A regional power-grid utility inspects lines and carries small parts to sites that its trucks can't reach. It invites tenders for a folding hexacopter for cargo and inspection, which one technician takes out in a van.

1. Supply 120 aircraft a year under a framework contract. Bidders state every figure below as it will be measured at acceptance, shortfalls included.
2. Carry 10 kg under the body. Our payloads are fixed with four M4 screws on a 50 mm square, into threads on the aircraft. They need a clear space 180 × 180 mm on plan and 350 mm high above the ground.
3. Give the payload 44.4 V at 3 A through an XT30 plug, with one control lead and one video lead.
4. Run on the packs that our depots stock and charge: 22.2 V, 30 Ah, 210 × 90 × 62 mm, 2.7 kg, with XT90 sockets. Each pack comes out singly, without tools.
5. Hover for 1.6 hours without payload on nine tenths of the charge.
6. Weigh no more than 16.6 kg ready to fly, without payload.
7. Folded and standing on its own gear, fit within 850 × 800 mm on plan and 720 mm high. One person unfolds it in five minutes without tools.
8. Withstand a level landing at 3 g with full payload, with a sideways force of a tenth of the vertical one.
9. Work outdoors in rain, up to 40 °C.
10. Offer a fixing on the body for our light mast, which loads it with up to 20 N. The mast's foot needs a 9 mm hole with a 4 mm hole 12 mm to each side, in line.
11. Let a depot change a motor or its controller with hand tools.
12. The maker should be a small aircraft-equipment firm with machining, sheet-metal, printing and electronics benches, and with outside moulders, laminators, casters, foam converters, finishers and component dealers.

## Design

**Energy first**

Endurance and mass pull against each other, so I start there. The payload supply asks for 44.4 V, which is two stock packs in series. Four packs give 44.4 V × 60 Ah = 2,664 Wh and weigh 10.8 kg. Structure, drives and electronics come to 8.2 kg, so the aircraft stands at 19.0 kg.

With six 762 mm rotors each lifts 31 N. The ideal hover power is 31.1^1.5 / √(2 × 1.225 × 0.456) = 164 W a rotor. At an assumed overall efficiency of 0.6 that makes 1,640 W in all, and nine tenths of the charge lasts about 1.45 h. Two packs would give about 1.2 h. Six would give only 1.5 h, for 5.4 kg more. Four it is.

Rotors of 610 mm would make the arms shorter, but ideal power rises as the diameter falls, and endurance drops to about 1.2 h. I take 30 inch blades, which are sold in balanced folding pairs. Motors 800 mm from the centre leave 38 mm between neighbouring tips.

With payload the aircraft weighs 29 kg, or 47 N a rotor. The motor is rated at 2.2 N m for 64 N and peaks at 3.5 N m for 102 N, so hover needs about 2.2 × 47/64 = 1.6 N m. At 100 rpm per volt it can reach 4,440 rpm unloaded; full thrust takes 3,420. The 60 A controller sees 37 A at that peak. Loaded hover draws about 70 A, and each pair of packs has an 80 A fuse. If one string is lost, the other must carry all that and the payload's 3 A, under a tenth below the fuse on an assumed efficiency, and more as the voltage falls. Whether it lasts to a landing isn't shown: the fuse's time curve and the packs' current limit must be checked before release.

**Getting 2.4 m into a van**

If the arms swing sideways in their own plane, each reaches 561 mm from a hinge 283 mm out. The envelope is then 2 × √(283² + 561²) = 1.26 m. At 120° each arm runs into the next one's hinge, and the envelope is still 0.97 m. Folded straight down, they need height instead. The hinge is 12 mm under the arm's axis, the motor 517 mm beyond it, and the motor's rim another 44 mm. With the arm plane 601 mm up, that leaves 28 mm to the ground. The same height gives the payload its room.

Folded, the aircraft measures about 766 × 693 mm, with a foam holder on each arm that keeps both blade tips, and 645 mm to the hatch. The two side arms stop at 88°, where their pods meet the legs.

**A joint without play**

Full thrust of 100 N puts 51 N m on the joint face. A cross pin 24 mm above the hinge would lock it, but 0.1 mm of play there becomes 2 mm at the motor. I use a screw collar instead. It pulls a 45° cone on the arm fitting, and so the arm's flange, onto the nose of the body fitting. Thrust closes the top of the joint; the thread pulls at the bottom with roughly 51/0.04 = 1.3 kN. The M46 × 1.5 thread lets go after seven turns, and the collar then slides along the arm. A greased O-ring seals it and resists unscrewing.

The hinge pin works when the collar is off. Two disc springs press the fork on fibre washers with 1.1 kN, for 0.3 × 1,100 × 0.0043 × 2 = 2.8 N m, so a released arm sinks and doesn't drop. Both fittings are turned and then milled from 7075; the pin is 42CrMo4.

**Carrying the loads past the hatch**

A load-bearing laminated shell would be lighter. But the opening for the electronics is 244 mm across flats in a body of 348, and six arm bores would depend on the lay-up. A 2 mm nylon shell can't carry the arms: its 44 mm stub has about a sixteenth of the bending stiffness of a 40 × 38 carbon tube (1.5 against 60 GPa).

So six such tubes are bonded and riveted on a milled 6061 spider, and the shell is only a fairing bedded on them. At the end of the spider's plug a spar sees 100 × 0.727 = 73 N m, or 62 MPa. The shell is rotationally moulded in PA6, which gives a closed hollow body from one mould; the openings are routed afterwards. The hatch is formed ASA, so satellite signals pass.

**Legs, box and payload**

A 3 g landing at 29 kg gives 427 N a leg, and 43 N sideways. The foot stands 176 mm outboard of the socket's inner face, so the side spar sees 427 × 0.176 + 43 × 0.60 = 101 N m there, or 87 MPa. The 30 × 28 strut is doubled by an outer tube near the top; below that it sees 65 N m and 102 MPa. The skid sees 214 × 0.241 = 52 N m at the mouth of its T fitting, or 118 MPa. These are nominal stresses in bought carbon tube.

The packs lie two by two in a box of 5052 sheet, laser cut and spot welded. It hangs by four M4 screws between wings on the leg sockets, so neither packs nor payload load the shell. Two 8 mm bars under the floor take the payload plate, which has four M4 clinch nuts on the 50 mm square. A folded door with a toggle latch closes the front, and its depth holds the fuses and the bends of the leads. The floor ends at the door, so the leads leave downward.

**Wiring, assembly and service**

Each arm's harness runs inside the spar, over the hinge in a loose braid, and down the tube to the controller. It has 65 mm of slack, coiled in the tube. The controller sits on the pod's cover, which is its heat sink. Four screws let it down; once unplugged under the hatch, its plug passes every hole on the way out. The power board lies under the hatch. The compass sits low in one strut, over 200 mm from the heavy leads.

Spider, leg sockets and spars are bonded in the shell in a jig. Body fittings, legs, avionics and box follow, then arms, pods, board and hatch. The propellers are built on the bench and go on after the hatch.

**Check against the tender**

- Volume, 120 a year: not shown until the bench hours for 24 hinge fittings, collars and pods an aircraft are worked out. The processes suit the tender's benches and suppliers, with little tooling; the shell's mould and the hatch's form are the main ones, and a laminated box adds a mould of its own.
- Payload of 10 kg: met on thrust, 600 N against 284 N of weight. Fixing: met, four M4 threads on the 50 mm square. Leads: met, an XT30 on a fused 44.4 V, 3 A feed, one control and one video lead. Clear height: met, about 427 mm under the payload plate for the 350 asked. The plate's own screws, on a 120 mm square, are countersunk; button heads would stand 2.2 mm proud and keep a payload with a wide flat top off the plate. Clear plan: met. The antennas' knuckles are bent by 30°, which leaves each rod about 15 mm outside the 180 mm square; at 43° the tips would reach about 19 mm into it.
- Stock packs, out singly without tools: latch, strap and plugs need none, but two packs stand 124 mm high in 124.2 mm under the foam strips. Swollen ones may jam, so the depots' packs must be measured and the strips thinned to suit.
- Endurance of 1.6 h: missed, about 1.45 h by estimate, to be measured. At 16.6 kg it would be 1.45 × (19.0/16.6)^1.5 = 1.78 h, so the cure lies in the mass, as long as the lighter drives keep an overall efficiency of 0.6 × 1.6/1.78 = 0.54, to be measured on one rotor.
- Mass of 16.6 kg: missed, 19.0 kg. The metal box, and a nylon shell over a separate frame, are my trade for simple making. That trade can't stand: before release, all but the packs must come down to 16.6 − 10.8 = 5.8 kg. Shell, spider, spars and box weigh under 2 kg together, less than the 2.4 kg to be saved, so besides a laminated shell and box it takes lighter drives, arms and legs; whether all these save enough, and still bear full thrust and the 3 g landing, is to be worked out first. None of this is in the model yet: it still has the nylon shell over a separate frame, the metal box and the heavier drives, arms and legs. Larger rotors would win back time, but each millimetre of arm adds one of leg. Rotors 75 mm larger would use up the folded height, and reach 1.6 h only if they added no mass.
- Folded size: met, 766 × 693 × 645 mm within 850 × 800 × 720 mm. Five minutes to unfold: to be tested, with six collars to turn.
- Landing at 3 g: open. The nominal stresses, up to 118 MPa, leave out rivet holes and clamp edges; these are to be worked out against the tube maker's strength figures, and the bonded joints are to be tested.
- Rain and 40 °C: to be tested. The hatch has a gasket and the pods have drains, but the shell is open at the legs, so the power board must get a coating, not yet specified. The heat of motors, controllers and packs in loaded hover is to be worked out first.
- Mast: holes met. The clamp's grip on the stub at 20 N is to be tested.
- Motor and controller change with hand tools: met, four M4 screws hold the motor and four M3 the controller's cover.

The collar worries me most. Only hand torque and the O-ring's drag keep it tight, so it needs a vibration test and a check before each flight. Before release each collar must also get a spring catch, not yet drawn, that keeps it from turning back until a hand lifts it, and pass the vibration test with it. Two things have to be worked out for it. One is its step: each collar comes tight at its own angle, and 15° back already gives up 0.06 mm. The other is its place: the collar's mouth is only 2.3 mm thick over the seal, and the whole collar must still slide along the arm.

design.py (build123d, millimetres) builds the pieces and their assembly, and ends with product, the parts list, where each made piece names the folder of its shop programs. Its other words: bodies: what moves as one, the first standing still; joins: how the copies of a body hold; joints: a tree, each at 0 in the pose drawn; stops: copies that meet at the end of a range; followers: pushed along until they touch; cables: drawn only; order: each copy with the way it comes from, and how far; show: about six seconds of the product at work; beside: lies by the product; carries: the load of its use; yearly: how many are made in a year; spec: the ratings, loads, sizes and flows of such a product; drives: what moves each axis; tools: tool points with their payload; balances: it walks, flies, swims or balances. Part 1 of 3:

FILE: design.py
"""Folding hexacopter for cargo and inspection: star shell, six arms that fold down behind screw collars, underslung battery box, T skids."""
import math
from functools import cache

from build123d import *


# ---- Layout: x along the side arms, y along the skids; heights count from the arm plane
ARM_PLANE = 601
ARM_COUNT = 6
MOTOR_RADIUS = 800
ROTOR_D = 762
ROTOR_PARKED = (95, 84, 88, 90, 92, 87)  # each hub's angle to its arm
CLEAR = {3: 3.4, 4: 4.5}
PITCH = {3: 0.5, 4: 0.7, 5: 0.8}
RIVET_HOLE, CLINCH_HOLE, CLINCH_BODY = 3.1, {3: 4.2, 4: 5.4}, {3: (6.3, 1.5), 4: (7.9, 2)}

# ---- Shell and hatch. Plan sizes are half the width across the flats of a rounded hexagon
CORNER_CENTRE = 84
CORE, CROWN = 174, 92
BELT_Z, SHOULDER_R, BELLY_R, DOME_R = -7, 45, 28, 170
FLOOR_Z = BELT_Z - BELLY_R
WALL = 2
STUB_END, STUB_D, STUB_STRAIGHT, STUB_SWEEP, STUB_BLEND = 266, 44, 30, 520, 42
LIP_D, LIP = 47, 3
HATCH, HATCH_GAP, HATCH_T, HATCH_SCREWS = 140, 0.6, 1.5, 132
RECESS, OPENING = 3.6, 122
GASKET, GASKET_T = (122.5, 127.5), 3
NUT_HOLE, NUT_HEAD, NUT_THREAD, NUT_L, HATCH_SPACER = 5, 0.85, (-4.5, -9.5), 12.5, 1.2
LEAD_AT, LEAD_HOLE, LEAD_BORE = (124, 52), 24, 16  # an XT90 passes the hole, so the board comes out with its leads
LEG_WINDOW = (45, 46)  # the leg socket's eye passes it, and the shell drains through it

# ---- Frame: a spider and six carbon spars carry the arms, the legs and the box
SPAR_D, SPAR_BORE, GLUE = 40, 38, 0.1
SPIDER, SPIDER_PLUG, SPIDER_EYE, SPIDER_RIVET_X = 38, 35, 24, 54
SPIDER_PORTS, SPIDER_PORT_AT, SPIDER_TAP = 10, 33, 6
HARNESS_D, BRAID_D, HARNESS_HOLE, HARNESS_BORE, HARNESS_X = 8, 16, 20, 16, 172

# ---- Arm hinge: x counts from the stub's end
SOCKET_D, SOCKET_DEPTH = SPAR_D + 2 * GLUE, 44
SPIGOT_D, SPIGOT, SPIGOT_BORE = SPAR_BORE - GLUE, 42, 35.7
LAND, SEAL_D, SEAL_END, SEAL_CORD = 1, 44, 3.4, 1.5
THREAD_D, THREAD_PITCH, THREAD_END = 46, 1.5, 14.5
NOSE_D, NOSE_BORE, BUTT, NOSE_RELIEF_Z, WEB = 42, 36, 24, -4, 2
PIVOT_X, PIVOT_Z, KNUCKLE_R = 17, -12, 5.5
NOSE_Z = PIVOT_Z + KNUCKLE_R
FLANGE_D, FLANGE, PAD_Z = 43, 2, -20.5
FOLD_STOP = PIVOT_X + PAD_Z - PIVOT_Z
TONGUE, HINGE_WASHER, FORK, FORK_LEAD = 10, 0.5, 18, 0.8
FORK_GAP = TONGUE + 2 * HINGE_WASHER + 0.06
KEY, KEY_TOP, KEY_GAP, CROWN_HIGH = 5, 20.6, 5, 3
KEY_NOTCH = (CROWN_HIGH + 0.5, KEY + 0.2)
PIN_D, PIN_HEAD, PIN_SCREW, PIN_THREAD, PIN_RELIEF = 6, (8, 2.5), 5, 8.2, 1.2
HINGE_SPRING, HINGE_SPRING_H = (12.5, 6.2, 0.7), 0.78  # 1 high when free; two nested press the fork on its washers with 1.1 kN, for 2.8 N m: an arm that is let go sinks and stops
HINGE_STACK = HINGE_SPRING_H + HINGE_SPRING[2]
STUB_RIVET_X, TUBE_RIVET_X = -29, 63
TUBE_D, TUBE_BORE = 35, 33
TUBE_X = BUTT + FLANGE + (FLANGE_D - TUBE_D) / 2  # a cone of 45 degrees leads the collar from the tube onto the flange, and is its seat
PLUG_D, PLUG_END, PLUG_BORE, PLUG_WINDOW = TUBE_BORE - GLUE, 72, 30.5, 30
COLLAR_D, COLLAR_FROM, COLLAR_TAPER, COLLAR_TO, COLLAR_TAIL_D, COLLAR_NECK = 51, 0.7, 28, 34, 43, 38
COLLAR_MOUTH_D, COLLAR_RELIEF_D, COLLAR_THREAD, COLLAR_SEAT_D = 46.5, 48, (4, 15.5), 44.2
COLLAR_TRAVEL = 30  # at the least: on a folded arm it slides on down to the blade holder

# ---- Motor pod: x counts from the rotor's axis
POD_D, POD_TOP, POD_BOTTOM, POD_WALL, DECK = 84, 7, -18, 1, 2
SLEEVE_D, SLEEVE_FROM, SLEEVE_TO, TUBE_END = 38, -86, -46, -48
FIT, LEAD_IN = 0.1, 0.5  # play of a tube (ground to +0 -0.1) in its clamp, and the chamfer that guides it in
NECK_R, CABLE_WAY, CABLE_WAY_Z, BUSH_X = 7, 19, -6.5, -39.5  # the harness plug passes the way
EAR_W, EAR_Z, EAR_END, CLAMP_X, CLAMP_Z = 13, -28, -62, (-80, -68), -24
SLIT, SAW_D, SAW_DEPTH = 1.5, 40, 1.5
POD_RIVET_X = -55
VENT, VENT_X, VENT_Z, VENT_LEAN = (17, 3), (-8, 0, 8), -6.5, 50
COVER_T, COVER_CIRCLE, BOSS_D, DRAIN_D, DRAIN_AT = 0.8, 74, 6, 3, 30
MOTOR_CIRCLE, WINDOW_CIRCLE, WINDOW_D, DECK_BORE = 36, 58, 18, 24
ESC, ESC_X, ESC_PAD = (50, 34, 11), 2, 0.5

# ---- Motor 8110: z counts from its base
MOTOR_D, MOTOR_H, BASE_T, SEAT_D, SEAT_PILOT = 88, 36, 3, 31, 8
STATOR_D, STATOR_BORE, STATOR_Z, STACK, SLOTS, POLES = 81, 54, 12, 10, 36, 42
SHAFT_D, BEARING_D, BEARING_W, BEARING_Z = 15, 24, 5, (3, 22)  # bearing 6802
AIR_GAP, MAGNET_W, MAGNET_H, FLUX_RING = 0.4, 4.8, STACK + 2, 1.5  # N42SH magnets in a steel ring, round laminations of 0.2
SKIRT, RING_LAP = 0.5, 2  # the ring's thin ends: a skirt below the magnets, and a lip that is bonded on the bell

# ---- Propeller
BLADE_PIVOT, ROOT_D, ROOT_T, ROOT_WASHER = 29, 22, 6, 0.5
DISC_SPRING, SPRING_GAP = (16, 8.2, 0.4), 0.6  # 0.9 high when free: about 140 N over the root's whole tolerance, for 0.4 N m of folding friction
HUB_T, HUB_PLATE_T, HUB_WAIST, HUB_BLOCK, HUB_ARM, HUB_CIRCLE = 4, 2.5, 16, 35, 10, 22
HUB_H = HUB_T + ROOT_T + 2 * ROOT_WASHER + SPRING_GAP
ROOT_Z = HUB_T + ROOT_WASHER + ROOT_T / 2
BUSH_D, BUSH_PRESS, BUSH_HEAD, BLADE_CAP = 8, 0.03, (11, 1), (14, 2.5)
BUSH_L = HUB_H + HUB_PLATE_T
BLADE_L = ROTOR_D / 2 - BLADE_PIVOT
BLADE_ROWS = (  # from the pivot; y and z of the leading edge, y and z of the trailing edge, thickness, camber
    (0, 9.5, 0, -9.5, 0, 5.2, 0), (11, 10.5, 0, -10.5, 0, 5.2, 0), (22, 13, 3, -22, -2.5, 4.8, 0.3), (36, 18, 7, -35, -6.5, 4.4, 1.2),
    (60, 24, 11, -38, -9.5, 4.2, 2.5), (100, 28, 13, -38, -9.5, 4, 3), (160, 26, 12, -35, -5, 3.6, 2.5), (230, 21, 9.5, -30, -1, 3.1, 2),
    (295, 14, 8, -25, 2, 2.6, 1.5), (338, 8, 7.5, -22, 4, 2.2, 1), (348, 4, 7, -20, 4.5, 2, 0.5), (BLADE_L, -2, 6.5, -15, 5, 1.8, 0))
BLADE_FOLD = ((-99.5, 99), (-99, 99.5))  # where the neck of an anticlockwise and of a clockwise blade meets the hub

# ---- Blade holder: x from the arm's axis toward the blades
HOLDER, HOLDER_BACK, HOLDER_CORNER, HOLDER_BORE, HOLDER_MOUTH, HOLDER_NOTCH = (120, 100, 10), -38, 14, 33, 26, (25, 11)
HOLDER_SLOT, HOLDER_SLOT_AT, HOLDER_TOOTH, HOLDER_TOOTH_PITCH = (14, 32), (59, 22), (6.5, 6), 9
HOLDERS_Y = 570  # taken off for flight, they stand on the ground

# ---- Legs: z counts along the strut from the shell's floor
LEG_X, LEG_SPLAY = 118, 16
SKID_D, SKID_BORE, SKID_L, FOAM_D, FOAM_BORE, FOAM_L = 25, 23, 648, 48, 24, 110
LEG_L = (ARM_PLANE + FLOOR_Z - FOAM_D / 2) / math.cos(math.radians(LEG_SPLAY))
STRUT_D, STRUT_BORE, STRUT_TOP, STRUT_FOOT = 30, 28, -22, 16
STIFFENER_D, STIFFENER_END = 33, -160
LEG_BLOCK, LEG_BLOCK_Z, LEG_BARREL_D, LEG_SOCKET_Z = 38, -24, 37.5, -70
LEG_CORE_D, LEG_CORE_Z, EYE_D, EYE_RIVET_X = 31, 9, 43.5, 109
WING, WING_TOP, HANGER_Y, HANGER_Z = (5, 72, 22), -36, 29, -51  # the box hangs between the two sockets' wings
COMPASS, COMPASS_Z, COMPASS_SLEEVE, COMPASS_WAY, COMPASS_WAY_AT = (18, 28), -400, (29, 16, 36), 8, (123, -28.5)  # low in one strut, over 200 from every heavy current
LEG_EAR, LEG_CLAMP_X, LEG_CLAMP_Z = 28, 23.5, (-63, -47)
TEE_D, TEE_H, TEE_BARREL_D, TEE_L, TEE_EAR, TEE_CLAMP_X, TEE_CLAMP_Z = 34, 52, 29, 60, 26, 21.5, (47, 38)
TEE_NECK, TEE_CHEEK, TEE_CORE_D = STRUT_FOOT + 2, TEE_D + 1, 25
AERIAL_RING_D, AERIAL_RING_H, AERIAL_LUG, AERIAL_LUG_T, SMA_HOLE = 35, 14, -28, 3, 6.4  # SMA bulkhead, 1/4-36
AERIAL_D, AERIAL_STEM, AERIAL_L, AERIAL_BEND = 9, 36, 165, 30  # bent further, the tips would reach into the payload's space

# ---- Battery box
BOX_HALF, BOX_BACK, BOX_SEAM, BOX_FLOOR_Z = 97, -120, 135, -162.5
SIDE_T, SHEET, LAP = 1, 0.8, 10
BEND = 2 * SHEET  # outside radius
EDGE_BREAK = 0.2  # milled on the cut edges of the panels and the door, where hands and packs meet them; left undrawn
BOX_INNER = BOX_HALF - SIDE_T
BOX_BOTTOM = BOX_FLOOR_Z - SHEET
BOX_TOP = FLOOR_Z - 0.5
BOX_MID = (BOX_TOP + BOX_BOTTOM) / 2
DOOR_T, DOOR_GAP, DOOR_KNEE, DOOR_FACE, DOOR_BEND_R, DOOR_NOTCH = 1, 1, 154, 168, 1, (26, 14)
DOOR_SWING = 169
JAMB, DOOR_STOP, STOP_CORNER, DOOR_SQUEEZE = 8, (18, 48, 4), 1.5, 1.5  # the door's jamb squeezes a rubber stop, which keeps some 140 N on the latch
BAR, PAYLOAD_SQUARE, PAYLOAD_T, PAYLOAD_HOLES, PAYLOAD_PAD, PAYLOAD_LEG, PAYLOAD_EYE = (8, 8), 120, 3, 50, 66, 20, 36
BAR_Z, PAYLOAD_Z = BOX_BOTTOM - BAR[1] / 2, BOX_BOTTOM - BAR[1] - PAYLOAD_T
FLOOR_WINDOW, FLOOR_WINDOW_Y, TOP_WINDOW, TOP_WINDOW_PITCH = (64, 36), (-88, -24, 24, 90), 66, 82
PACK, PACK_PAD = (90, 210, 62), 10  # 6S 30 Ah
PACK_LOOP, PACK_LOOP_X, BALANCE, BALANCE_X = (25, 34, 26), -25, (6, 7, 20), 26
FUSE, FUSE_X, LEAD_BEND = (12, 16, 56), 58, 27
STRAP = (25, 1)
LINER, LINER_Z = (14, 240, 4), (-138, -63)  # foam guides with a slick face: 2 clear of the packs, and 2 proud of every nut and screw
LINER_Y = BOX_SEAM - BEND - LINER[1] / 2
TOP_LINER, TOP_LINER_X = (*LINER[:2], 2), (-85, 0, 85)  # 0.2 clear of the packs
PACK_BACK = BOX_BACK + SHEET + PACK_PAD
HINGE_Z, HINGE_L, HINGE_W, HINGE_T, HINGE_KNUCKLE, HINGE_HOLES = (-62, -112), 40, 25, 1, 4.2, (7.5, 13)
LATCH_Y, LATCH_Z, LATCH_HOOK, LATCH_HOLES, CATCH_HOLES = 121.5, -100, 17, (-8, -22), (7, 5)
LATCH_PIVOT, BAIL_PIVOT = (0, 0, 6.2), (-5, 0, 4.6)
PLUG_GRIP = 0.04
XT90, XT90_NOSE, XT90_AT = (10.5, 21.5, 20), (8, 16.5, 10), (142, 76, -196)
LEAD_DROP, FUSE_Z = PACK_BACK + PACK[1] + XT90[2] + LEAD_BEND, BOX_FLOOR_Z + 1.5 * PACK[2] - LEAD_BEND - FUSE[2] / 2
LEAD_D, LEAD_PITCH, LEAD_BRAID_Z = 6, 6.4, (FLOOR_Z - 4, -130)
XT30, XT30_AT, SIGNAL_PLUG, SIGNAL_PLUGS_AT = (5.2, 10.2, 14), (-112, 38, -138), (2.6, 8, 14), ((-133, 29, -146), (-138, 36, -142))

# ---- Mast foot on one stub
MAST_ARM, MAST_X, MAST_LEAN = 5, -15, -50
MAST_RING_D, MAST_W, MAST_EAR, MAST_SCREWS, MAST_PAD, MAST_GAP = 49, 10, (32, 4.5), 28, (18, 31), 1
MAST_PLATE, MAST_PLATE_SCREWS, MAST_HOLES = (62, 19, 3), 4.5, ((-15, 4), (-27, 9), (-39, 4), (-49, 4))

# ---- Power board and avionics
TRAY, TRAY_T, TRAY_NOTCH, TRAY_TIE_X, TIE = 116, 1.5, (92, 56), 70, (3.6, 1.2)
TRAY_TOP = SPAR_D / 2 + TRAY_T
TRAY_EYE, TRAY_WINDOWS = 56, ((57, 24), (93, 26))  # in the middle; between the spars, how far out and how wide
HEXAGON_STANDOFF_MALE_M = 3  # both threads, major diameter
HEXAGON_STANDOFF_MALE_PITCH = 0.5  # thread pitch
HEXAGON_STANDOFF_MALE_L = 6  # length of the hexagon, the height that it gives
HEXAGON_STANDOFF_MALE_STUD = 6  # stud length
HEXAGON_STANDOFF_MALE_AF = 5.5  # width across flats
HEXAGON_STANDOFF_MALE_DEPTH = 4.5  # female thread depth
BOARD, BOARD_T, BOARD_CIRCLE = 58, 2, 76
BOARD_Z = TRAY_TOP + HEXAGON_STANDOFF_MALE_L
INLETS, INLET_AT, INLET_PITCH = {1: 30, -1: 150}, 57, 12  # one a side; the leads come up between the spars
FEEDS, FEED_AT, FEED_CRIMP, LINK_Y, LINK_MOUTH = (90, 210, 330), 47, (6, 3.5), -44, (6.3, 2.6)  # for the payload, 5 V and 12 V; JST XH and PH, side entry
OUTLET_AT, OUTLET, OUTLET_PINS, OUTLET_PLUG = 48, (17.5, 15.5, 8.4), 7.2, 9  # XT60IPW
MODULE_AT, CONTROLLER, GNSS, RADIO, REGULATOR = 94, (46, 38, 14), (48, 14), (62, 40, 15), (22, 40, 12)
RADIO_FAN, RADIO_FAN_HUB, RADIO_FINS, RADIO_SLOTS, RADIO_SLOT, RADIO_FIN_PITCH = 25, 12, 4.5, 11, 2, 3
DAMPER, DAMPER_PITCH = (10, 10, 3), (34, 26)

UP = (Align.CENTER, Align.CENTER, Align.MIN)
DOWN = (Align.CENTER, Align.CENTER, Align.MAX)


# ---------------------------------------------------------------- helpers
def toward(point, way):
    """A place at point with its z along way."""
    return Location(Plane(point, z_dir=way))


def turned(profile, axis=Axis.X):
    """The solid of revolution of (distance along the axis, diameter) corners."""
    with BuildPart() as solid:
        with BuildSketch(Plane.XZ):
            with BuildLine():
                Polyline(*[(a, d / 2) if axis.direction.X else (d / 2, a) for a, d in profile], close=True)
            make_face()
        revolve(axis=axis)
    return solid.part


def bore(point, way, d, depth):
    """A cylinder from point along way, to cut with."""
    return Solid.make_cylinder(d / 2, depth, Plane(point, z_dir=way))


def seat(point, way, d, depth):
    """A bore with a lead-in at its mouth, to cut with."""
    return toward(point, way) * turned([(0, 0), (0, d + 2 * LEAD_IN), (LEAD_IN, d), (depth, d), (depth, 0)], Axis.Z)


def side_holes(x, d, reach):
    """A cross hole along y through the arm's axis."""
    return bore((x, -reach, 0), (0, 1, 0), d, 2 * reach)


def clamp_holes(x, z, width):
    """M3 through a pair of ears: clear on the +y side, tapped on the other."""
    return [bore((x, width, z), (0, -1, 0), CLEAR[3], width), bore((x, 0, z), (0, -1, 0), 3, width)]


def top_hole(x):
    """A rivet's hole through the top of a tube that lies along x."""
    return bore((x, 0, 0), (0, 0, 1), RIVET_HOLE, SPAR_D)


def saw_cut(start, end):
    """What a slitting saw takes out of the plane y = 0 while its arbor runs between two (x, z) points."""
    with BuildPart() as cut:
        with BuildSketch(Plane.XZ):
            SlotCenterPoint(((start[0] + end[0]) / 2, (start[1] + end[1]) / 2), end, SAW_D)
        extrude(amount=SLIT / 2, both=True)
    return cut.part


def tube(outside, inside, length):
    with BuildPart() as stock:
        with BuildSketch():
            Circle(outside / 2)
            Circle(inside / 2, mode=Mode.SUBTRACT)
        extrude(amount=length)
    return stock.part


def plate(outline, thickness):
    with BuildPart() as sheet:
        extrude(outline, amount=thickness, dir=(0, 0, 1))
    return sheet.part


def block(size, corner):
    with BuildPart() as solid:
        with BuildSketch():
            RectangleRounded(size[0], size[1], corner)
        extrude(amount=size[2])
    return solid.part


def disc_spring(size, height):
    outside, inside, thick = size
    return turned([(0, outside), (height - thick, inside), (height, inside), (thick, outside)], Axis.Z)


def polar(r, degrees, across=0):
    c, s = math.cos(math.radians(degrees)), math.sin(math.radians(degrees))
    return r * c - across * s, r * s + across * c


def circle_of(d, count, start=0):
    return [polar(d / 2, start + 360 * k / count) for k in range(count)]


def inner_corners(sketch, test):
    return [v for v in sketch.vertices() if test(v.X, v.Y)]


# ---------------------------------------------------------------- shell
def plan(half_width):
    """The shell's rounded hexagon; all its outlines are parallel."""
    with BuildSketch() as outline:
        RegularPolygon(half_width, 6, major_radius=False)
        fillet(outline.vertices(), half_width - CORNER_CENTRE)
    return outline.sketch


KNEE_ANGLE = math.asin((CORE - SHOULDER_R - CROWN) / (DOME_R - SHOULDER_R))
DOME_CENTRE_Z = BELT_Z - (DOME_R - SHOULDER_R) * math.cos(KNEE_ANGLE)


def dome(half_width, inset):
    """A point of the top's section, inset under the skin."""
    return half_width, DOME_CENTRE_Z + math.sqrt((DOME_R - inset) ** 2 - (half_width - CROWN) ** 2)


def dome_layer(inner, outer, top, bottom):
    """A layer that follows the dome between two half widths; from CROWN it is closed in the middle."""
    middle = plan(CROWN)
    with BuildPart() as layer:
        with BuildSketch(Plane.YZ):
            with BuildLine():
                RadiusArc(dome(inner, top), dome(outer, top), DOME_R - top)
                Line(dome(outer, top), dome(outer, bottom))
                RadiusArc(dome(inner, bottom), dome(outer, bottom), DOME_R - bottom)
                Line(dome(inner, bottom), dome(inner, top))
            make_face()
        sweep(path=middle.wire())
        if inner == CROWN:
            extrude(middle.moved(Pos(0, 0, dome(CROWN, bottom)[1])), amount=bottom - top)
    return layer.part


def core(inset):
    """The hexagonal body, inset under its skin: recess for the hatch, shoulder, belly and flat floor."""
    top, ledge, belt, foot = dome(CROWN, inset + RECESS), dome(HATCH - 0.3 * inset, inset + RECESS), (CORE - inset, BELT_Z), (CORE - BELLY_R, FLOOR_Z + inset)
    rim = (HATCH + inset, BELT_Z + math.sqrt((SHOULDER_R - inset) ** 2 - (HATCH + inset - CORE + SHOULDER_R) ** 2))
    middle = plan(CROWN)
    with BuildPart() as body:
        with BuildSketch(Plane.YZ):
            with BuildLine():
                RadiusArc(top, ledge, DOME_R - inset - RECESS)
                RadiusArc(ledge, rim, -1.25 * inset) if inset else Line(ledge, rim)
                RadiusArc(rim, belt, SHOULDER_R - inset)
                RadiusArc(belt, foot, BELLY_R - inset)
                Polyline(foot, (CROWN, foot[1]), top)
            make_face()
        sweep(path=middle.wire())
        extrude(middle.moved(Pos(0, 0, foot[1])), amount=top[1] - foot[1])
    return body.part


def stub(inset):
    """One stub, which widens on an arc toward the core."""
    straight, r, run = STUB_END - STUB_STRAIGHT, STUB_D / 2 - inset, 100
    root = (straight - run, r + STUB_SWEEP + inset - math.sqrt((STUB_SWEEP + inset) ** 2 - run**2))
    with BuildPart() as horn:
        with BuildSketch(Plane.XY):
            with BuildLine():
                TangentArc((straight, r), root, tangent=(-1, 0))
                Polyline(root, (root[0], 0), (STUB_END - inset, 0), (STUB_END - inset, r), (straight, r))
            make_face()
        revolve(axis=Axis.X)
    return horn.part


@cache
def star(inset):
    """Core and stubs blended into one."""
    horn, middle = stub(inset), core(inset)
    with BuildPart() as body:
        add(middle)
        with PolarLocations(0, ARM_COUNT):
            add(horn)
        fillet(body.edges().filter_by(GeomType.BSPLINE), STUB_BLEND + inset)
    return body.part


@cache
def shell_skin():
    lip = turned([(STUB_END - LIP - 2, 0), (STUB_END - LIP - 2, STUB_D - 1), (STUB_END - LIP + 1, LIP_D), (STUB_END, LIP_D), (STUB_END, 0)])
    with BuildPart() as skin:
        add(star(0))
        with PolarLocations(0, ARM_COUNT):
            add(lip)
    return skin.part


def hatch_screw_places(inset):
    """The middle of each side of the hatch, inset under the skin, with z square to the dome."""
    lean = math.asin((HATCH_SCREWS - CROWN) / DOME_R)
    spot = Pos(CROWN, 0, DOME_CENTRE_Z) * Rot(0, math.degrees(lean), 0) * Pos(0, 0, DOME_R - inset)
    return [Rot(0, 0, 30 + 60 * k) * spot for k in range(6)]


LEAD_HOLES = [(s * LEAD_AT[0], LEAD_AT[1]) for s in (1, -1)]


def leg_windows():
    with BuildSketch() as windows:
        with Locations((LEG_X, 0), (-LEG_X, 0)):
            RectangleRounded(*LEG_WINDOW, 3.2)
    return windows.sketch


def make_shell():
    socket = bore((STUB_END, 0, 0), (-1, 0, 0), SOCKET_D, SOCKET_DEPTH) + side_holes(STUB_END + STUB_RIVET_X, RIVET_HOLE, STUB_D)
    windows = leg_windows()
    with BuildPart() as shell:
        add(shell_skin())
        add(star(WALL), mode=Mode.SUBTRACT)
        add(plate(plan(OPENING), 60), mode=Mode.SUBTRACT)
        with PolarLocations(0, ARM_COUNT):
            add(socket, mode=Mode.SUBTRACT)
        with Locations(*hatch_screw_places(RECESS)):
            Cylinder(NUT_HOLE / 2, 4 * WALL, mode=Mode.SUBTRACT)
        with Locations(*[(x, y, FLOOR_Z) for x, y in LEAD_HOLES]):
            Cylinder(LEAD_HOLE / 2, 4 * WALL, mode=Mode.SUBTRACT)
        extrude(Plane.XY.offset(FLOOR_Z) * windows, amount=2 * WALL, both=True, mode=Mode.SUBTRACT)
    return shell.part


def make_hatch():
    with BuildPart() as hatch:
        add(dome_layer(CROWN, HATCH - HATCH_GAP, 0, HATCH_T))
        with Locations(*hatch_screw_places(0)):
            Cylinder(CLEAR[3] / 2, 4 * HATCH_T, mode=Mode.SUBTRACT)
    return hatch.part


def make_hatch_gasket():
    return dome_layer(*GASKET, RECESS - GASKET_T, RECESS)  # the hatch, drawn down on its spacers, squeezes it by 30%


# ---------------------------------------------------------------- frame
SPIDER_END = SPIDER + SPIDER_PLUG
BOARD_HOLES, SPIDER_PORT_HOLES = circle_of(BOARD_CIRCLE, 3, 90), circle_of(2 * SPIDER_PORT_AT, 3, 30)


def make_spider():
    """Full thrust puts 76 N m on each plug: 67 MPa in its wall and 1.9 MPa in the epoxy."""
    plug = turned([(SPIDER, 0), (SPIDER, SPIGOT_D), (SPIDER_END - LEAD_IN, SPIGOT_D), (SPIDER_END, SPIGOT_D - 2 * LEAD_IN), (SPIDER_END, 0)])
    hollow = bore((0, 0, 0), (1, 0, 0), SPIGOT_BORE, SPIDER_END) + top_hole(SPIDER_RIVET_X)
    with BuildPart() as spider:
        with BuildSketch():
            RegularPolygon(SPIDER, ARM_COUNT, major_radius=False, rotation=30)
            Circle(SPIDER_EYE / 2, mode=Mode.SUBTRACT)
            with Locations(*SPIDER_PORT_HOLES):
                Circle(SPIDER_PORTS / 2, mode=Mode.SUBTRACT)
        extrude(amount=SPAR_D / 2, both=True)
        with PolarLocations(0, ARM_COUNT):
            add(plug)
        with PolarLocations(0, ARM_COUNT):
            add(hollow, mode=Mode.SUBTRACT)
        add([bore((x, y, SPAR_D / 2), (0, 0, -1), 3, SPIDER_TAP) for x, y in BOARD_HOLES], mode=Mode.SUBTRACT)
    return spider.part


def spar(rivets):
    """The harness leaves it on the neutral axis, through a hole that its plug passes."""
    with BuildPart() as carbon:
        add(turned([(SPIDER, SPAR_BORE), (SPIDER, SPAR_D), (STUB_END, SPAR_D), (STUB_END, SPAR_BORE)]))
        add([top_hole(x) for x in rivets], mode=Mode.SUBTRACT)
        add(side_holes(STUB_END + STUB_RIVET_X, RIVET_HOLE, SPAR_D), mode=Mode.SUBTRACT)
        add(bore((HARNESS_X, 0, 0), (0, -1, 0), HARNESS_HOLE, SPAR_D), mode=Mode.SUBTRACT)
    return carbon.part


def make_spar():
    return spar([SPIDER_RIVET_X])


def make_side_spar():
    return spar([SPIDER_RIVET_X, EYE_RIVET_X])


def make_spar_grommet():
    """As it sits on the spar's curved wall."""
    def wall(inside, outside):
        return turned([(-HARNESS_HOLE, inside), (-HARNESS_HOLE, outside), (HARNESS_HOLE, outside), (HARNESS_HOLE, inside)])

    lips, groove = wall(SPAR_BORE - 2.4, SPAR_D + 2.4), wall(SPAR_BORE, SPAR_D) - bore((0, 0, 0), (0, -1, 0), HARNESS_HOLE, SPAR_D)
    with BuildPart() as grommet:
        with BuildSketch(Plane.XZ):
            Circle(HARNESS_HOLE / 2 + 1.5)
            Circle(HARNESS_BORE / 2, mode=Mode.SUBTRACT)
        extrude(amount=SPAR_D)
        add(lips, mode=Mode.INTERSECT)
        add(groove, mode=Mode.SUBTRACT)
    return grommet.part


# ---------------------------------------------------------------- arm hinge
BODY_FITTING_OUTSIDE = [(-SPIGOT, SPIGOT_D - 1), (-SPIGOT + 0.5, SPIGOT_D), (0, SPIGOT_D), (0, LIP_D), (LAND, LIP_D), (LAND, SEAL_D), (SEAL_END, SEAL_D), (SEAL_END, THREAD_D),
                        (THREAD_END - (THREAD_D - NOSE_D) / 2, THREAD_D), (THREAD_END, NOSE_D), (BUTT - 0.5, NOSE_D), (BUTT, NOSE_D - 1)]
ARM_FITTING_OUTSIDE = [(PIVOT_X - KNUCKLE_R, FLANGE_D), (BUTT + FLANGE, FLANGE_D), (TUBE_X, TUBE_D), (TUBE_X, PLUG_D), (PLUG_END - 0.5, PLUG_D), (PLUG_END, PLUG_D - 1)]
COLLAR_OUTSIDE = [(COLLAR_FROM, COLLAR_D - 1), (COLLAR_FROM + 0.5, COLLAR_D), (COLLAR_TAPER, COLLAR_D), (COLLAR_TO, COLLAR_TAIL_D)]
COLLAR_MOUTH = [(COLLAR_FROM, COLLAR_MOUTH_D + 2), (COLLAR_FROM + 1, COLLAR_MOUTH_D), (COLLAR_THREAD[0], COLLAR_MOUTH_D)]
COLLAR_SEAT = [(BUTT + FLANGE + (FLANGE_D - d) / 2, d) for d in (COLLAR_SEAT_D, COLLAR_NECK)]


def cable_window(d, floor):
    """The bore of a fitting, cut flat above the hinge; x across the arm, y up."""
    with BuildSketch() as window:
        Circle(d / 2)
        with Locations((0, floor)):
            Rectangle(2 * d, d, align=(Align.CENTER, Align.MAX), mode=Mode.SUBTRACT)
        fillet(inner_corners(window, lambda x, y: abs(y - floor) < 0.01), 3.5)
    return window.sketch


def knuckle(root):
    """Side view of a hinge lug from x = root, rounded about the pin; the fork's ears stay square above it."""
    with BuildSketch() as side:
        with Locations(((root + PIVOT_X) / 2, PIVOT_Z)):
            Rectangle(abs(PIVOT_X - root), 2 * KNUCKLE_R)
        with Locations((PIVOT_X, PIVOT_Z)):
            Circle(KNUCKLE_R)
            if root < PIVOT_X:
                Rectangle(KNUCKLE_R, KNUCKLE_R, align=Align.MIN)
    return side.sketch


def make_body_fitting():
    blank = turned([*BODY_FITTING_OUTSIDE, (BUTT, 0), (WEB, 0), (WEB, SPIGOT_BORE), (-SPIGOT, SPIGOT_BORE)])
    window, ear = cable_window(NOSE_BORE, NOSE_Z), knuckle(FOLD_STOP)
    with BuildPart() as fitting:
        add(blank)
        extrude(Plane.YZ.offset(WEB) * window, amount=BUTT - WEB, mode=Mode.SUBTRACT)
        with Locations((FOLD_STOP, 0, NOSE_RELIEF_Z)):  # room for the arm to fold
            Box(BUTT, 2 * THREAD_D, THREAD_D, align=(Align.MIN, Align.CENTER, Align.MAX), mode=Mode.SUBTRACT)
        for y in (-FORK_GAP / 2, FORK / 2):
            extrude(Plane.XZ.offset(-y) * ear, amount=(FORK - FORK_GAP) / 2)
        with BuildSketch(Plane.XY.offset(NOSE_Z)):  # lead-in for the tongue
            tip, mouth = PIVOT_X + KNUCKLE_R, FORK_GAP / 2 + FORK_LEAD
            Polygon((tip, -mouth), (tip, mouth), (tip - mouth, 0), align=None)
        extrude(amount=-2 * KNUCKLE_R, mode=Mode.SUBTRACT)
        with Locations((BUTT, 0, 0)):  # notch for the key
            Box(*KEY_NOTCH, NOSE_D, align=(Align.MAX, Align.CENTER, Align.MIN), mode=Mode.SUBTRACT)
        add(bore((PIVOT_X, -FORK, PIVOT_Z), (0, 1, 0), PIN_D, 2 * FORK), mode=Mode.SUBTRACT)
        add(side_holes(STUB_RIVET_X, RIVET_HOLE, SPIGOT_D), mode=Mode.SUBTRACT)
    return fitting.part


def crown_outline():
    """Two arcs that centre the arm in the nose, and the key between them; x across the arm, y up."""
    with BuildSketch() as crown:
        Circle(NOSE_BORE / 2 - 0.1)
        Rectangle(NOSE_D, NOSE_D, align=(Align.CENTER, Align.MAX), mode=Mode.SUBTRACT)
        Rectangle(KEY + 2 * KEY_GAP, NOSE_D, mode=Mode.SUBTRACT)
        Rectangle(KEY, KEY_TOP, align=(Align.CENTER, Align.MIN))
        Circle(PLUG_WINDOW / 2, mode=Mode.SUBTRACT)
    return crown.sketch


def make_arm_fitting():
    blank = turned([(BUTT, 0), (BUTT, FLANGE_D), *ARM_FITTING_OUTSIDE[1:], (PLUG_END, PLUG_BORE), (TUBE_X, PLUG_BORE), (TUBE_X, 0)])
    window, crown, tongue = cable_window(PLUG_WINDOW, NOSE_Z), crown_outline(), knuckle(BUTT)
    with BuildPart() as fitting:
        add(blank)
        extrude(Plane.YZ.offset(BUTT) * window, amount=TUBE_X - BUTT, mode=Mode.SUBTRACT)
        with Locations((BUTT, 0, PAD_Z)):  # the fold's stop
            Box(FLANGE_D, FLANGE_D, FLANGE_D, align=DOWN, mode=Mode.SUBTRACT)
        extrude(Plane.YZ.offset(BUTT) * crown, amount=-CROWN_HIGH)
        extrude(Plane.XZ * tongue, amount=TONGUE / 2, both=True)
        add(bore((PIVOT_X, -FORK, PIVOT_Z), (0, 1, 0), PIN_D, 2 * FORK), mode=Mode.SUBTRACT)
        add(side_holes(TUBE_RIVET_X, RIVET_HOLE, TUBE_D), mode=Mode.SUBTRACT)
    return fitting.part


def make_lock_collar():
    start, end = COLLAR_THREAD
    return turned([*COLLAR_OUTSIDE, (COLLAR_TO, COLLAR_NECK), *COLLAR_SEAT[::-1], (COLLAR_SEAT[0][0], COLLAR_RELIEF_D), (end, COLLAR_RELIEF_D), (end, THREAD_D), (start, THREAD_D), *COLLAR_MOUTH[::-1]])


PIN_SHOULDER = HINGE_STACK + FORK - PIN_RELIEF  # inside the far ear, so that the nut sets the springs
PIN_RUN, PIN_CORE = PIN_D - 0.04, PIN_SCREW - 1.2
HINGE_PIN = [(-PIN_SHOULDER - PIN_THREAD, PIN_SCREW - 1), (-PIN_SHOULDER - PIN_THREAD + 0.5, PIN_SCREW), (-PIN_SHOULDER - PIN_RELIEF, PIN_SCREW), (-PIN_SHOULDER - PIN_RELIEF, PIN_CORE),
             (-PIN_SHOULDER, PIN_CORE), (-PIN_SHOULDER, PIN_RUN - 0.7), (-PIN_SHOULDER + 0.35, PIN_RUN), (0, PIN_RUN)]


def pin_head_outline():
    with BuildSketch() as head:
        RegularPolygon(PIN_HEAD[0] / 2, 6, major_radius=False)
    return head.sketch


def make_hinge_pin():
    """Turned from tempered bar."""
    head = pin_head_outline()
    with BuildPart() as pin:
        add(turned([(HINGE_PIN[0][0], 0), *HINGE_PIN, (0, 0)], Axis.Z))
        extrude(head, amount=PIN_HEAD[1])
    return pin.part


def make_collar_seal():
    """Fitted with silicone grease. The collar's lead-in pushes it against the land, where the plain bore of the mouth squeezes it"""
    with BuildPart() as ring:
        Torus((SEAL_D + SEAL_CORD) / 2, SEAL_CORD / 2)
    return ring.part


def make_stub_grommet():
    """The harness slides through it as the arm folds, and its plug passes"""
    grip = SPIGOT_BORE + 0.4
    return turned([(-1.5, 20), (-1.5, SPIGOT_D - 0.6), (0, SPIGOT_D - 0.6), (0, grip), (5, grip), (6, grip - 1.4), (6, grip - 3), (0, grip - 3), (0, 20)])


TUBE_FROM = STUB_END + TUBE_X
TUBE_L = MOTOR_RADIUS + TUBE_END - TUBE_FROM


def make_arm_tube():
    with BuildPart() as arm:
        add(turned([(0, TUBE_BORE), (0, TUBE_D), (TUBE_L, TUBE_D), (TUBE_L, TUBE_BORE)]))
        add(side_holes(STUB_END + TUBE_RIVET_X - TUBE_FROM, RIVET_HOLE, TUBE_D), mode=Mode.SUBTRACT)
        add(bore((MOTOR_RADIUS + POD_RIVET_X - TUBE_FROM, 0, 0), (0, 1, 0), RIVET_HOLE, TUBE_D), mode=Mode.SUBTRACT)
    return arm.part


# ---------------------------------------------------------------- motor pod
COVER_SCREWS, MOTOR_SCREWS, DECK_WINDOWS = circle_of(COVER_CIRCLE, 4, 45), circle_of(MOTOR_CIRCLE, 4, 45), circle_of(WINDOW_CIRCLE, 4)
COVER_TAP = 8
POD_SAW = [(x, -TUBE_D / 2 + SAW_DEPTH - SAW_D / 2) for x in (SLEEVE_FROM - SAW_D / 2, CLAMP_X[1] - 1)]


def pod_outline():
    with BuildSketch() as outline:
        Circle(POD_D / 2)
        Rectangle(-SLEEVE_TO + 2, SLEEVE_D, align=(Align.MAX, Align.CENTER))
        fillet(inner_corners(outline, lambda x, y: SLEEVE_TO < x < 0 and abs(y) > 1), NECK_R)
    return outline.sketch


def pod_room():
    with BuildSketch() as room:
        Circle(POD_D / 2 - POD_WALL)
        with PolarLocations(COVER_CIRCLE / 2 + 5, 4, 45):
            SlotCenterToCenter(10, BOSS_D, mode=Mode.SUBTRACT)
        fillet(inner_corners(room, lambda x, y: math.hypot(x, y) > POD_D / 2 - POD_WALL - 0.01 and abs(y) > 1), 3.2)
    return room.sketch


def clamp_outline(d, ear, width=EAR_W):
    """A ring with its pair of ears toward +x, before it is slit."""
    with BuildSketch() as outline:
        Circle(d / 2)
        Rectangle(ear, width, align=(Align.MIN, Align.CENTER))
        fillet(inner_corners(outline, lambda x, y: x > 0 and abs(abs(y) - width / 2) < 0.01 and x < ear - 1), 5.2)
        fillet(inner_corners(outline, lambda x, y: x > ear - 0.01), 1.5)
    return outline.sketch


def vent_outline():
    with BuildSketch() as vents:
        with Locations(*[(x, VENT_Z) for x in VENT_X]):
            SlotOverall(*VENT, rotation=VENT_LEAN)
    return vents.sketch


def make_motor_pod():
    outline, room, clamp, vents = pod_outline(), pod_room(), clamp_outline(SLEEVE_D, -EAR_Z), vent_outline()
    with BuildPart() as pod:
        extrude(Plane.XY.offset(POD_BOTTOM) * outline, amount=POD_TOP - POD_BOTTOM)
        with Locations((SLEEVE_TO, 0, 0)):
            Box(10, POD_D, POD_D, align=(Align.MAX, Align.CENTER, Align.CENTER), mode=Mode.SUBTRACT)
        add(bore((SLEEVE_FROM, 0, 0), (1, 0, 0), SLEEVE_D, SLEEVE_TO - SLEEVE_FROM))
        extrude(Plane((SLEEVE_FROM, 0, 0), x_dir=(0, 0, -1), z_dir=(1, 0, 0)) * clamp, amount=SLEEVE_TO - SLEEVE_FROM)
        with Locations((EAR_END, 0, -SLEEVE_D / 2)):  # the ears end behind their screws
            Box(POD_D, POD_D, POD_D, align=(Align.MIN, Align.CENTER, Align.MAX), mode=Mode.SUBTRACT)
        extrude(Plane.XY.offset(POD_BOTTOM) * room, amount=POD_TOP - DECK - POD_BOTTOM, mode=Mode.SUBTRACT)
        add(seat((SLEEVE_FROM, 0, 0), (1, 0, 0), TUBE_D + FIT, TUBE_END - SLEEVE_FROM), mode=Mode.SUBTRACT)
        add(bore((TUBE_END, 0, CABLE_WAY_Z), (1, 0, 0), CABLE_WAY, 12), mode=Mode.SUBTRACT)
        for spots, d in ((MOTOR_SCREWS, CLEAR[4]), (DECK_WINDOWS, WINDOW_D), ([(0, 0)], DECK_BORE)):
            add([bore((x, y, POD_TOP), (0, 0, -1), d, DECK) for x, y in spots], mode=Mode.SUBTRACT)
        add([bore((x, y, POD_BOTTOM), (0, 0, 1), 3, COVER_TAP) for x, y in COVER_SCREWS], mode=Mode.SUBTRACT)
        extrude(Plane.XZ * vents, amount=POD_D, both=True, mode=Mode.SUBTRACT)
        for x in CLAMP_X:
            add(clamp_holes(x, CLAMP_Z, EAR_W), mode=Mode.SUBTRACT)
        add(saw_cut(*POD_SAW), mode=Mode.SUBTRACT)
        add(bore((POD_RIVET_X, 0, 0), (0, 1, 0), RIVET_HOLE, SLEEVE_D), mode=Mode.SUBTRACT)
    return pod.part


def pod_cover_outline():
    with BuildSketch() as outline:
        Circle(POD_D / 2)
        with Locations(*COVER_SCREWS):
            Circle(CLEAR[3] / 2, mode=Mode.SUBTRACT)
        with Locations((0, DRAIN_AT), (0, -DRAIN_AT)):
            Circle(DRAIN_D / 2, mode=Mode.SUBTRACT)
    return outline.sketch


def make_pod_cover():
    return plate(pod_cover_outline(), COVER_T)  # the speed controller's heat sink


def make_cable_bush():
    """Slit, and pushed in from inside the pod; the harness slides in it, so that the cover can hang aside"""
    return turned([(1.5, 12), (1.5, CABLE_WAY + 3), (0, CABLE_WAY + 3), (0, CABLE_WAY + 0.4), (-8.5, CABLE_WAY + 0.4), (-9.5, CABLE_WAY - 1), (-9.5, 12)])


def make_speed_controller():
    with BuildPart() as esc:
        add(block((*ESC[:2], ESC[2] - 4), 3))
        for side in (1, -1):  # two capacitors half sunk in the potting
            add(bore((-ESC[0] / 2 + 2, side * 12, ESC[2] - 4), (1, 0, 0), 8, 20))
        with Locations((ESC[0] / 2 - 12, 0, ESC[2] - 4)), GridLocations(7, 9, 2, 3):  # six transistors
            Box(5, 6, 1, align=UP)
    return esc.part


def make_thermal_pad():
    return block((*ESC[:2], ESC_PAD), 3)


# ---------------------------------------------------------------- motor, a bought unit
HUB_SCREWS = circle_of(HUB_CIRCLE, 4)
MOTOR_TAP, SEAT_TAP = 6, 7
BEARING_TOP = BEARING_Z[1] + BEARING_W
MAGNET_Z = STATOR_Z + (STACK - MAGNET_H) / 2
MAGNET_TOP, RING_BORE, LIP_BORE = MAGNET_Z + MAGNET_H, MOTOR_D - 2 * FLUX_RING, MOTOR_D - 2 * SKIRT


def make_motor_base():
    mid = STATOR_Z + STACK / 2
    with BuildPart() as base:
        add(turned([(0, BEARING_D), (0, MOTOR_D - 1), (BASE_T, MOTOR_D - 1), (BASE_T, MOTOR_D - 4), (1.5, MOTOR_D - 4), (1.5, 44), (MOTOR_TAP + 1, 44), (MOTOR_TAP + 1, 28), (mid - 1, 28),
                    (mid - 1, STATOR_BORE - 3), (STATOR_Z, STATOR_BORE - 3), (STATOR_Z, STATOR_BORE), (STATOR_Z + STACK, STATOR_BORE), (STATOR_Z + STACK, STATOR_BORE - 3), (mid + 1, STATOR_BORE - 3),
                    (mid + 1, 28), (BEARING_TOP, 28), (BEARING_TOP, BEARING_D), (BEARING_Z[1], BEARING_D), (BEARING_Z[1], 22), (BEARING_Z[0] + BEARING_W, 22), (BEARING_Z[0] + BEARING_W, BEARING_D)], Axis.Z))
        add([bore((x, y, 0), (0, 0, 1), WINDOW_D, MOTOR_TAP + 1) for x, y in DECK_WINDOWS], mode=Mode.SUBTRACT)
        add([bore((x, y, 0), (0, 0, 1), 4, MOTOR_TAP + 1) for x, y in MOTOR_SCREWS], mode=Mode.SUBTRACT)
    return base.part


TOOTH, TOOTH_TIP, YOKE = 2.2, 1.2, 2.5


def make_motor_stator():
    with BuildPart() as stack:
        with BuildSketch(Plane.XY.offset(STATOR_Z)):
            Circle(STATOR_D / 2)
            with PolarLocations(STATOR_D / 2, SLOTS, 180 / SLOTS):
                Rectangle(2 * TOOTH_TIP + 1, 1.5, mode=Mode.SUBTRACT)
            Circle(STATOR_D / 2 - TOOTH_TIP, mode=Mode.SUBTRACT)
            with PolarLocations(STATOR_BORE / 2, SLOTS):
                Rectangle((STATOR_D - STATOR_BORE - TOOTH_TIP) / 2, TOOTH, align=(Align.MIN, Align.CENTER))
            Circle(STATOR_BORE / 2 + YOKE)
            Circle(STATOR_BORE / 2, mode=Mode.SUBTRACT)
        extrude(amount=STACK)
    return stack.part


def make_motor_winding():
    inner, outer = STATOR_BORE / 2 + YOKE + 0.5, STATOR_D / 2 - TOOTH_TIP - 0.3
    with BuildPart() as coil:
        with Locations(((inner + outer) / 2, 0, STATOR_Z + STACK / 2)):
            Box(outer - inner, 4.8, STACK + 5)
            Box(outer - inner, TOOTH, STACK, mode=Mode.SUBTRACT)
    with BuildPart() as winding:
        with PolarLocations(0, SLOTS):
            add(coil.part)
        add(tube(2 * inner + 7, 2 * inner + 1, 2).moved(Pos(0, 0, STATOR_Z - 4)))  # the links from coil to coil
    return winding.part


def cooling_slots(z):
    with BuildPart() as slots:
        with Locations((0, 0, z)), PolarLocations(MOTOR_D / 2, 18):
            Box(4, 9, 2.5)
    return slots.part

def make_motor_bell():
    lap, shoulder = MAGNET_TOP + RING_LAP, MOTOR_H - 4
    with BuildPart() as bell:
        add(turned([(BEARING_Z[0], 11), (BEARING_Z[0], SHAFT_D), (BEARING_TOP, SHAFT_D), (BEARING_TOP, 17.5), (BEARING_TOP + 1, 17.5), (BEARING_TOP + 1, SEAT_D), (MOTOR_H - 2, SEAT_D), (shoulder - 1, MOTOR_D - 2),
                    (lap + 1, MOTOR_D - 2), (lap, RING_BORE), (MAGNET_TOP, RING_BORE), (MAGNET_TOP, LIP_BORE), (lap, LIP_BORE), (lap, MOTOR_D),
                    (shoulder - 0.6, MOTOR_D), (shoulder + 0.3, MOTOR_D - 2), (MOTOR_H - 0.5, SEAT_D + 1), (MOTOR_H, SEAT_D), (MOTOR_H, SEAT_PILOT - 0.05),
                    (MOTOR_H + 2, SEAT_PILOT - 0.05), (MOTOR_H + 2, 0), (MOTOR_H - 3, 0), (MOTOR_H - 3, 11)], Axis.Z))
        add(cooling_slots(shoulder - 4), mode=Mode.SUBTRACT)
        add([bore((x, y, MOTOR_H), (0, 0, -1), 3, SEAT_TAP) for x, y in HUB_SCREWS], mode=Mode.SUBTRACT)
    return bell.part


def make_motor_magnets():
    """The steel ring that carries their flux from pole to pole is the rotor's outer wall."""
    rim, lap, face = BASE_T + 1, MAGNET_TOP + RING_LAP, STATOR_D / 2 + AIR_GAP
    with BuildPart() as ring:
        add(turned([(rim, LIP_BORE), (rim, MOTOR_D), (lap, MOTOR_D), (lap, LIP_BORE), (MAGNET_TOP, LIP_BORE), (MAGNET_TOP, RING_BORE), (MAGNET_Z, RING_BORE), (MAGNET_Z, LIP_BORE)], Axis.Z))
        with BuildSketch(Plane.XY.offset(MAGNET_Z)):
            with PolarLocations(face, POLES):
                Rectangle(RING_BORE / 2 - face, MAGNET_W, align=(Align.MIN, Align.CENTER))
        extrude(amount=MAGNET_H)
        add(cooling_slots(rim + 3.5), mode=Mode.SUBTRACT)
    return ring.part


def make_motor_bearing_outer():
    return tube(BEARING_D, 18.3, BEARING_W)


def make_motor_bearing_inner():
    return tube(17.9, SHAFT_D, BEARING_W)


def make_motor_retainer():
    return turned([(1, 5), (1, 17.5), (BEARING_Z[0], 17.5), (BEARING_Z[0], 11), (9, 11), (9, 5)], Axis.Z)


# ---------------------------------------------------------------- propeller
def dog_bone(cross=False):
    """Plan of the hub's plates: an eye at each blade pivot and, on the lower one, two screw lugs."""
    with BuildSketch() as outline:
        Rectangle(2 * BLADE_PIVOT, HUB_WAIST)
        with Locations((BLADE_PIVOT, 0), (-BLADE_PIVOT, 0)):
            Circle(ROOT_D / 2)
        if cross:
            SlotCenterToCenter(HUB_CIRCLE, HUB_ARM, rotation=90)
        fillet(inner_corners(outline, lambda x, y: abs(abs(y) - HUB_WAIST / 2) < 0.01 and abs(x) > HUB_ARM), 6)
        if cross:
            fillet(inner_corners(outline, lambda x, y: abs(abs(y) - HUB_WAIST / 2) < 0.01 and abs(x) < HUB_ARM), 2.9)
    return outline.sketch


def hub_block_outline():
    with BuildSketch() as outline:
        RectangleRounded(HUB_BLOCK, HUB_WAIST - 0.6, 1)
    return outline.sketch


BLADE_PIVOTS = [(BLADE_PIVOT, 0), (-BLADE_PIVOT, 0)]


def make_hub():
    outline, spacer = dog_bone(cross=True), hub_block_outline()
    with BuildPart() as hub:
        extrude(outline, amount=HUB_T)
        extrude(spacer, amount=HUB_H)  # its corners stop the blades
        for spots, d in ((HUB_SCREWS, CLEAR[3]), (BLADE_PIVOTS, BUSH_D), ([(0, 0)], SEAT_PILOT)):
            with Locations(*spots):
                Hole(d / 2)
    return hub.part


def make_hub_plate():
    outline = dog_bone()
    with BuildPart() as top:
        extrude(outline, amount=HUB_PLATE_T)
        with Locations(*HUB_SCREWS[::2]):
            Hole(CLEAR[3] / 2)
        with Locations(*BLADE_PIVOTS):
            Hole(BUSH_D / 2)
    return top.part


BUSH_OUTSIDE = [(BUSH_L, BUSH_D - 1), (BUSH_L - LEAD_IN, BUSH_D - 0.04), (HUB_T, BUSH_D - 0.04), (HUB_T - LEAD_IN, BUSH_D + BUSH_PRESS), (0, BUSH_D + BUSH_PRESS), (0, BUSH_HEAD[0]), (-BUSH_HEAD[1], BUSH_HEAD[0])]


def make_blade_bush():
    """Pressed up through the hub to its head, and borne by both plates. It takes the blade's 1 kN in double shear; its screw takes none."""
    return turned([(BUSH_L, 4), *BUSH_OUTSIDE, (-BUSH_HEAD[1], 4)], Axis.Z)


def make_blade_cap():
    with BuildPart() as cap:
        Cylinder(BLADE_CAP[0] / 2, BLADE_CAP[1], align=UP)
        chamfer(cap.edges().group_by(Axis.Z)[-1], 1)
        with Locations((0, 0, BLADE_CAP[1])):
            CounterSinkHole(2.15, 4.5, counter_sink_angle=90)
    return cap.part


def blade_stations(count=34):
    """BLADE_ROWS on curves that don't overshoot, closer together toward root and tip."""
    steps = [b[0] - a[0] for a, b in zip(BLADE_ROWS, BLADE_ROWS[1:])]
    rates = [[(v - u) / h for u, v in zip(a, b)] for a, b, h in zip(BLADE_ROWS, BLADE_ROWS[1:], steps)]
    slopes = [rates[0], *([2 * p * q / (p + q) if p * q > 0 else 0 for p, q in zip(a, b)] for a, b in zip(rates, rates[1:])), rates[-1]]
    for i in range(count + 1):
        f = i / count
        s = BLADE_L * (0.1 * f + 0.9 * (1 - math.cos(math.pi * f)) / 2)
        k = max(j for j in range(len(steps)) if BLADE_ROWS[j][0] <= s)
        t, h = (s - BLADE_ROWS[k][0]) / steps[k], steps[k]
        yield [(1 + 2 * t) * (1 - t) ** 2 * a + t * (1 - t) ** 2 * h * p + t * t * (3 - 2 * t) * b + t * t * (t - 1) * h * q for a, b, p, q in zip(BLADE_ROWS[k], BLADE_ROWS[k + 1], slopes[k], slopes[k + 1])]


def aerofoil(row, side, hand):
    """The upper (side 1) or lower curve of a section, from the leading to the trailing edge; hand 1 turns anticlockwise."""
    x, lead_y, lead_z, trail_y, trail_z, thick, camber = row
    points = []
    for k in range(9):
        a = math.pi * k / 8
        u = (1 - math.cos(a)) / 2
        half = thick / 2 * math.sin(a) * (1 + 0.3 * math.cos(a)) / 1.04
        points.append((x, hand * (lead_y + (trail_y - lead_y) * u), lead_z + (trail_z - lead_z) * u + 4 * camber * u * (1 - u) + side * half))
    return Edge.make_spline([Vector(p) for p in points], parameters=list(range(9)))


def blade_root():
    """The eye: the fibres are laid round a metal sleeve."""
    return turned([(-ROOT_T / 2, 0), (-ROOT_T / 2, ROOT_D - 0.2), (0, ROOT_D), (ROOT_T / 2, ROOT_D - 0.2), (ROOT_T / 2, 0)], Axis.Z)


ROOT_HOLE = BUSH_D + 0.04


def blade(hand):
    wing = Solid.make_loft([Wire([aerofoil(row, 1, hand), aerofoil(row, -1, hand)]) for row in blade_stations()])
    with BuildPart() as piece:  # carbon laminate, sold by a propeller maker in balanced pairs
        add(wing)
        add(blade_root())
        Hole(ROOT_HOLE / 2, ROOT_T)
    return piece.part


def make_blade_ccw():
    return blade(1)


def make_blade_cw():
    return blade(-1)


def blade_holder_outline():
    (x, y), (reach, notch) = HOLDER_SLOT_AT, HOLDER_NOTCH
    with BuildSketch() as outline:
        with Locations((HOLDER_BACK, 0)):
            RectangleRounded(*HOLDER[:2], HOLDER_CORNER, align=(Align.MIN, Align.CENTER))
        Circle(HOLDER_BORE / 2, mode=Mode.SUBTRACT)
        Rectangle(HOLDER[0], HOLDER_MOUTH, align=(Align.MAX, Align.CENTER), mode=Mode.SUBTRACT)
        with PolarLocations(0, 4, -90, 240):  # notches, so that the bore gives
            Polygon((reach / 2, 0), (reach, -notch / 2), (reach, notch / 2), align=None, mode=Mode.SUBTRACT)
        with Locations((x, y), (x, -y)):
            Rectangle(*HOLDER_SLOT, mode=Mode.SUBTRACT)
        with Locations(*[(x + HOLDER_SLOT[0] / 2, s * y) for s in (1, -1)]), GridLocations(0, HOLDER_TOOTH_PITCH, 1, 3):
            Rectangle(*HOLDER_TOOTH, align=(Align.MAX, Align.CENTER))
    return outline.sketch


def make_blade_holder():
    """Pushed on a folded arm, it grips both blade tips and keeps the rotor from turning; it is taken off for flight."""
    return plate(blade_holder_outline(), HOLDER[2])


# ---------------------------------------------------------------- legs
UNDER_FLOOR = Rot(0, LEG_SPLAY, 0)  # the shell's floor as the leg sees it
SOCKET_FACE, EYE_Z = BOX_HALF - LEG_X, -FLOOR_Z  # square to that floor
WING_Z = WING_TOP - WING[2] / 2 - FLOOR_Z
LEG_SAW = [(STIFFENER_D / 2 - SAW_DEPTH + SAW_D / 2, z) for z in (LEG_SOCKET_Z - SAW_D / 2, LEG_CLAMP_Z[1])]
TEE_SAW = [(STRUT_D / 2 - SAW_DEPTH + SAW_D / 2, z) for z in (TEE_H + SAW_D / 2, TEE_CLAMP_Z[1])]
AERIAL_EAR, AERIAL_CLAMP_X = 26.5, 22
AERIAL_SAW = [(STRUT_D / 2 - SAW_DEPTH + SAW_D / 2, z) for z in (-SAW_D / 2, AERIAL_RING_H + SAW_D / 2)]


def leg_head_outline(wings=False):
    """The socket's head and eye seen along the spar; y counts up from the shell's floor."""
    with BuildSketch() as outline:
        with Locations((0, EYE_Z)):
            Circle(EYE_D / 2)
            Rectangle(LEG_BLOCK, 2 * EYE_Z, align=(Align.CENTER, Align.MAX))
        if wings:
            with Locations((0, WING_Z)):
                RectangleRounded(*WING[1:], 4)
        fillet(inner_corners(outline, lambda x, y: abs(abs(x) - LEG_BLOCK / 2) < 0.01 and y > -EYE_Z + 1), 5.2)
    return outline.sketch


def make_leg_socket():
    """Its eye is bonded and riveted on a side spar."""
    clamp, head, winged = clamp_outline(LEG_BARREL_D, LEG_EAR), leg_head_outline(), leg_head_outline(wings=True)
    face = UNDER_FLOOR * Location(Plane.YZ.offset(SOCKET_FACE))
    holes = [bore((SOCKET_FACE, 0, EYE_Z), (1, 0, 0), SPAR_D + GLUE, 2 * LEG_BLOCK), bore((EYE_RIVET_X - LEG_X, 0, EYE_Z), (0, 0, 1), RIVET_HOLE, EYE_D),
             bore((COMPASS_WAY_AT[0] - LEG_X, 0, COMPASS_WAY_AT[1] - FLOOR_Z), (0, -1, 0), COMPASS_WAY, LEG_BLOCK),
             *[bore((SOCKET_FACE, s * HANGER_Y, HANGER_Z - FLOOR_Z), (1, 0, 0), CLEAR[4], WING[0]) for s in (1, -1)]]
    with BuildPart() as socket:
        extrude(face * head, amount=2 * LEG_BLOCK)
        extrude(face * winged, amount=WING[0])
        split(bisect_by=Plane.YZ.offset(LEG_BLOCK / 2), keep=Keep.BOTTOM)
        split(bisect_by=Plane.XY.offset(LEG_BLOCK_Z), keep=Keep.TOP)
        extrude(Plane.XY.offset(LEG_SOCKET_Z) * clamp, amount=LEG_BLOCK_Z - LEG_SOCKET_Z)
        add(seat((0, 0, LEG_SOCKET_Z), (0, 0, 1), STIFFENER_D + FIT, STRUT_TOP - LEG_SOCKET_Z), mode=Mode.SUBTRACT)
        add(bore((0, 0, STRUT_TOP), (0, 0, 1), LEG_CORE_D, LEG_CORE_Z - STRUT_TOP), mode=Mode.SUBTRACT)
        add([UNDER_FLOOR * hole for hole in holes], mode=Mode.SUBTRACT)
        for z in LEG_CLAMP_Z:
            add(clamp_holes(LEG_CLAMP_X, z, EAR_W), mode=Mode.SUBTRACT)
        add(saw_cut(*LEG_SAW), mode=Mode.SUBTRACT)
    return socket.part


def tee_cheek():
    """The T's middle seen along the skid; y is up the strut."""
    with BuildSketch() as cheek:
        Circle(TEE_D / 2)
        Rectangle(TEE_D, TEE_NECK, align=(Align.CENTER, Align.MIN))
    return cheek.sketch
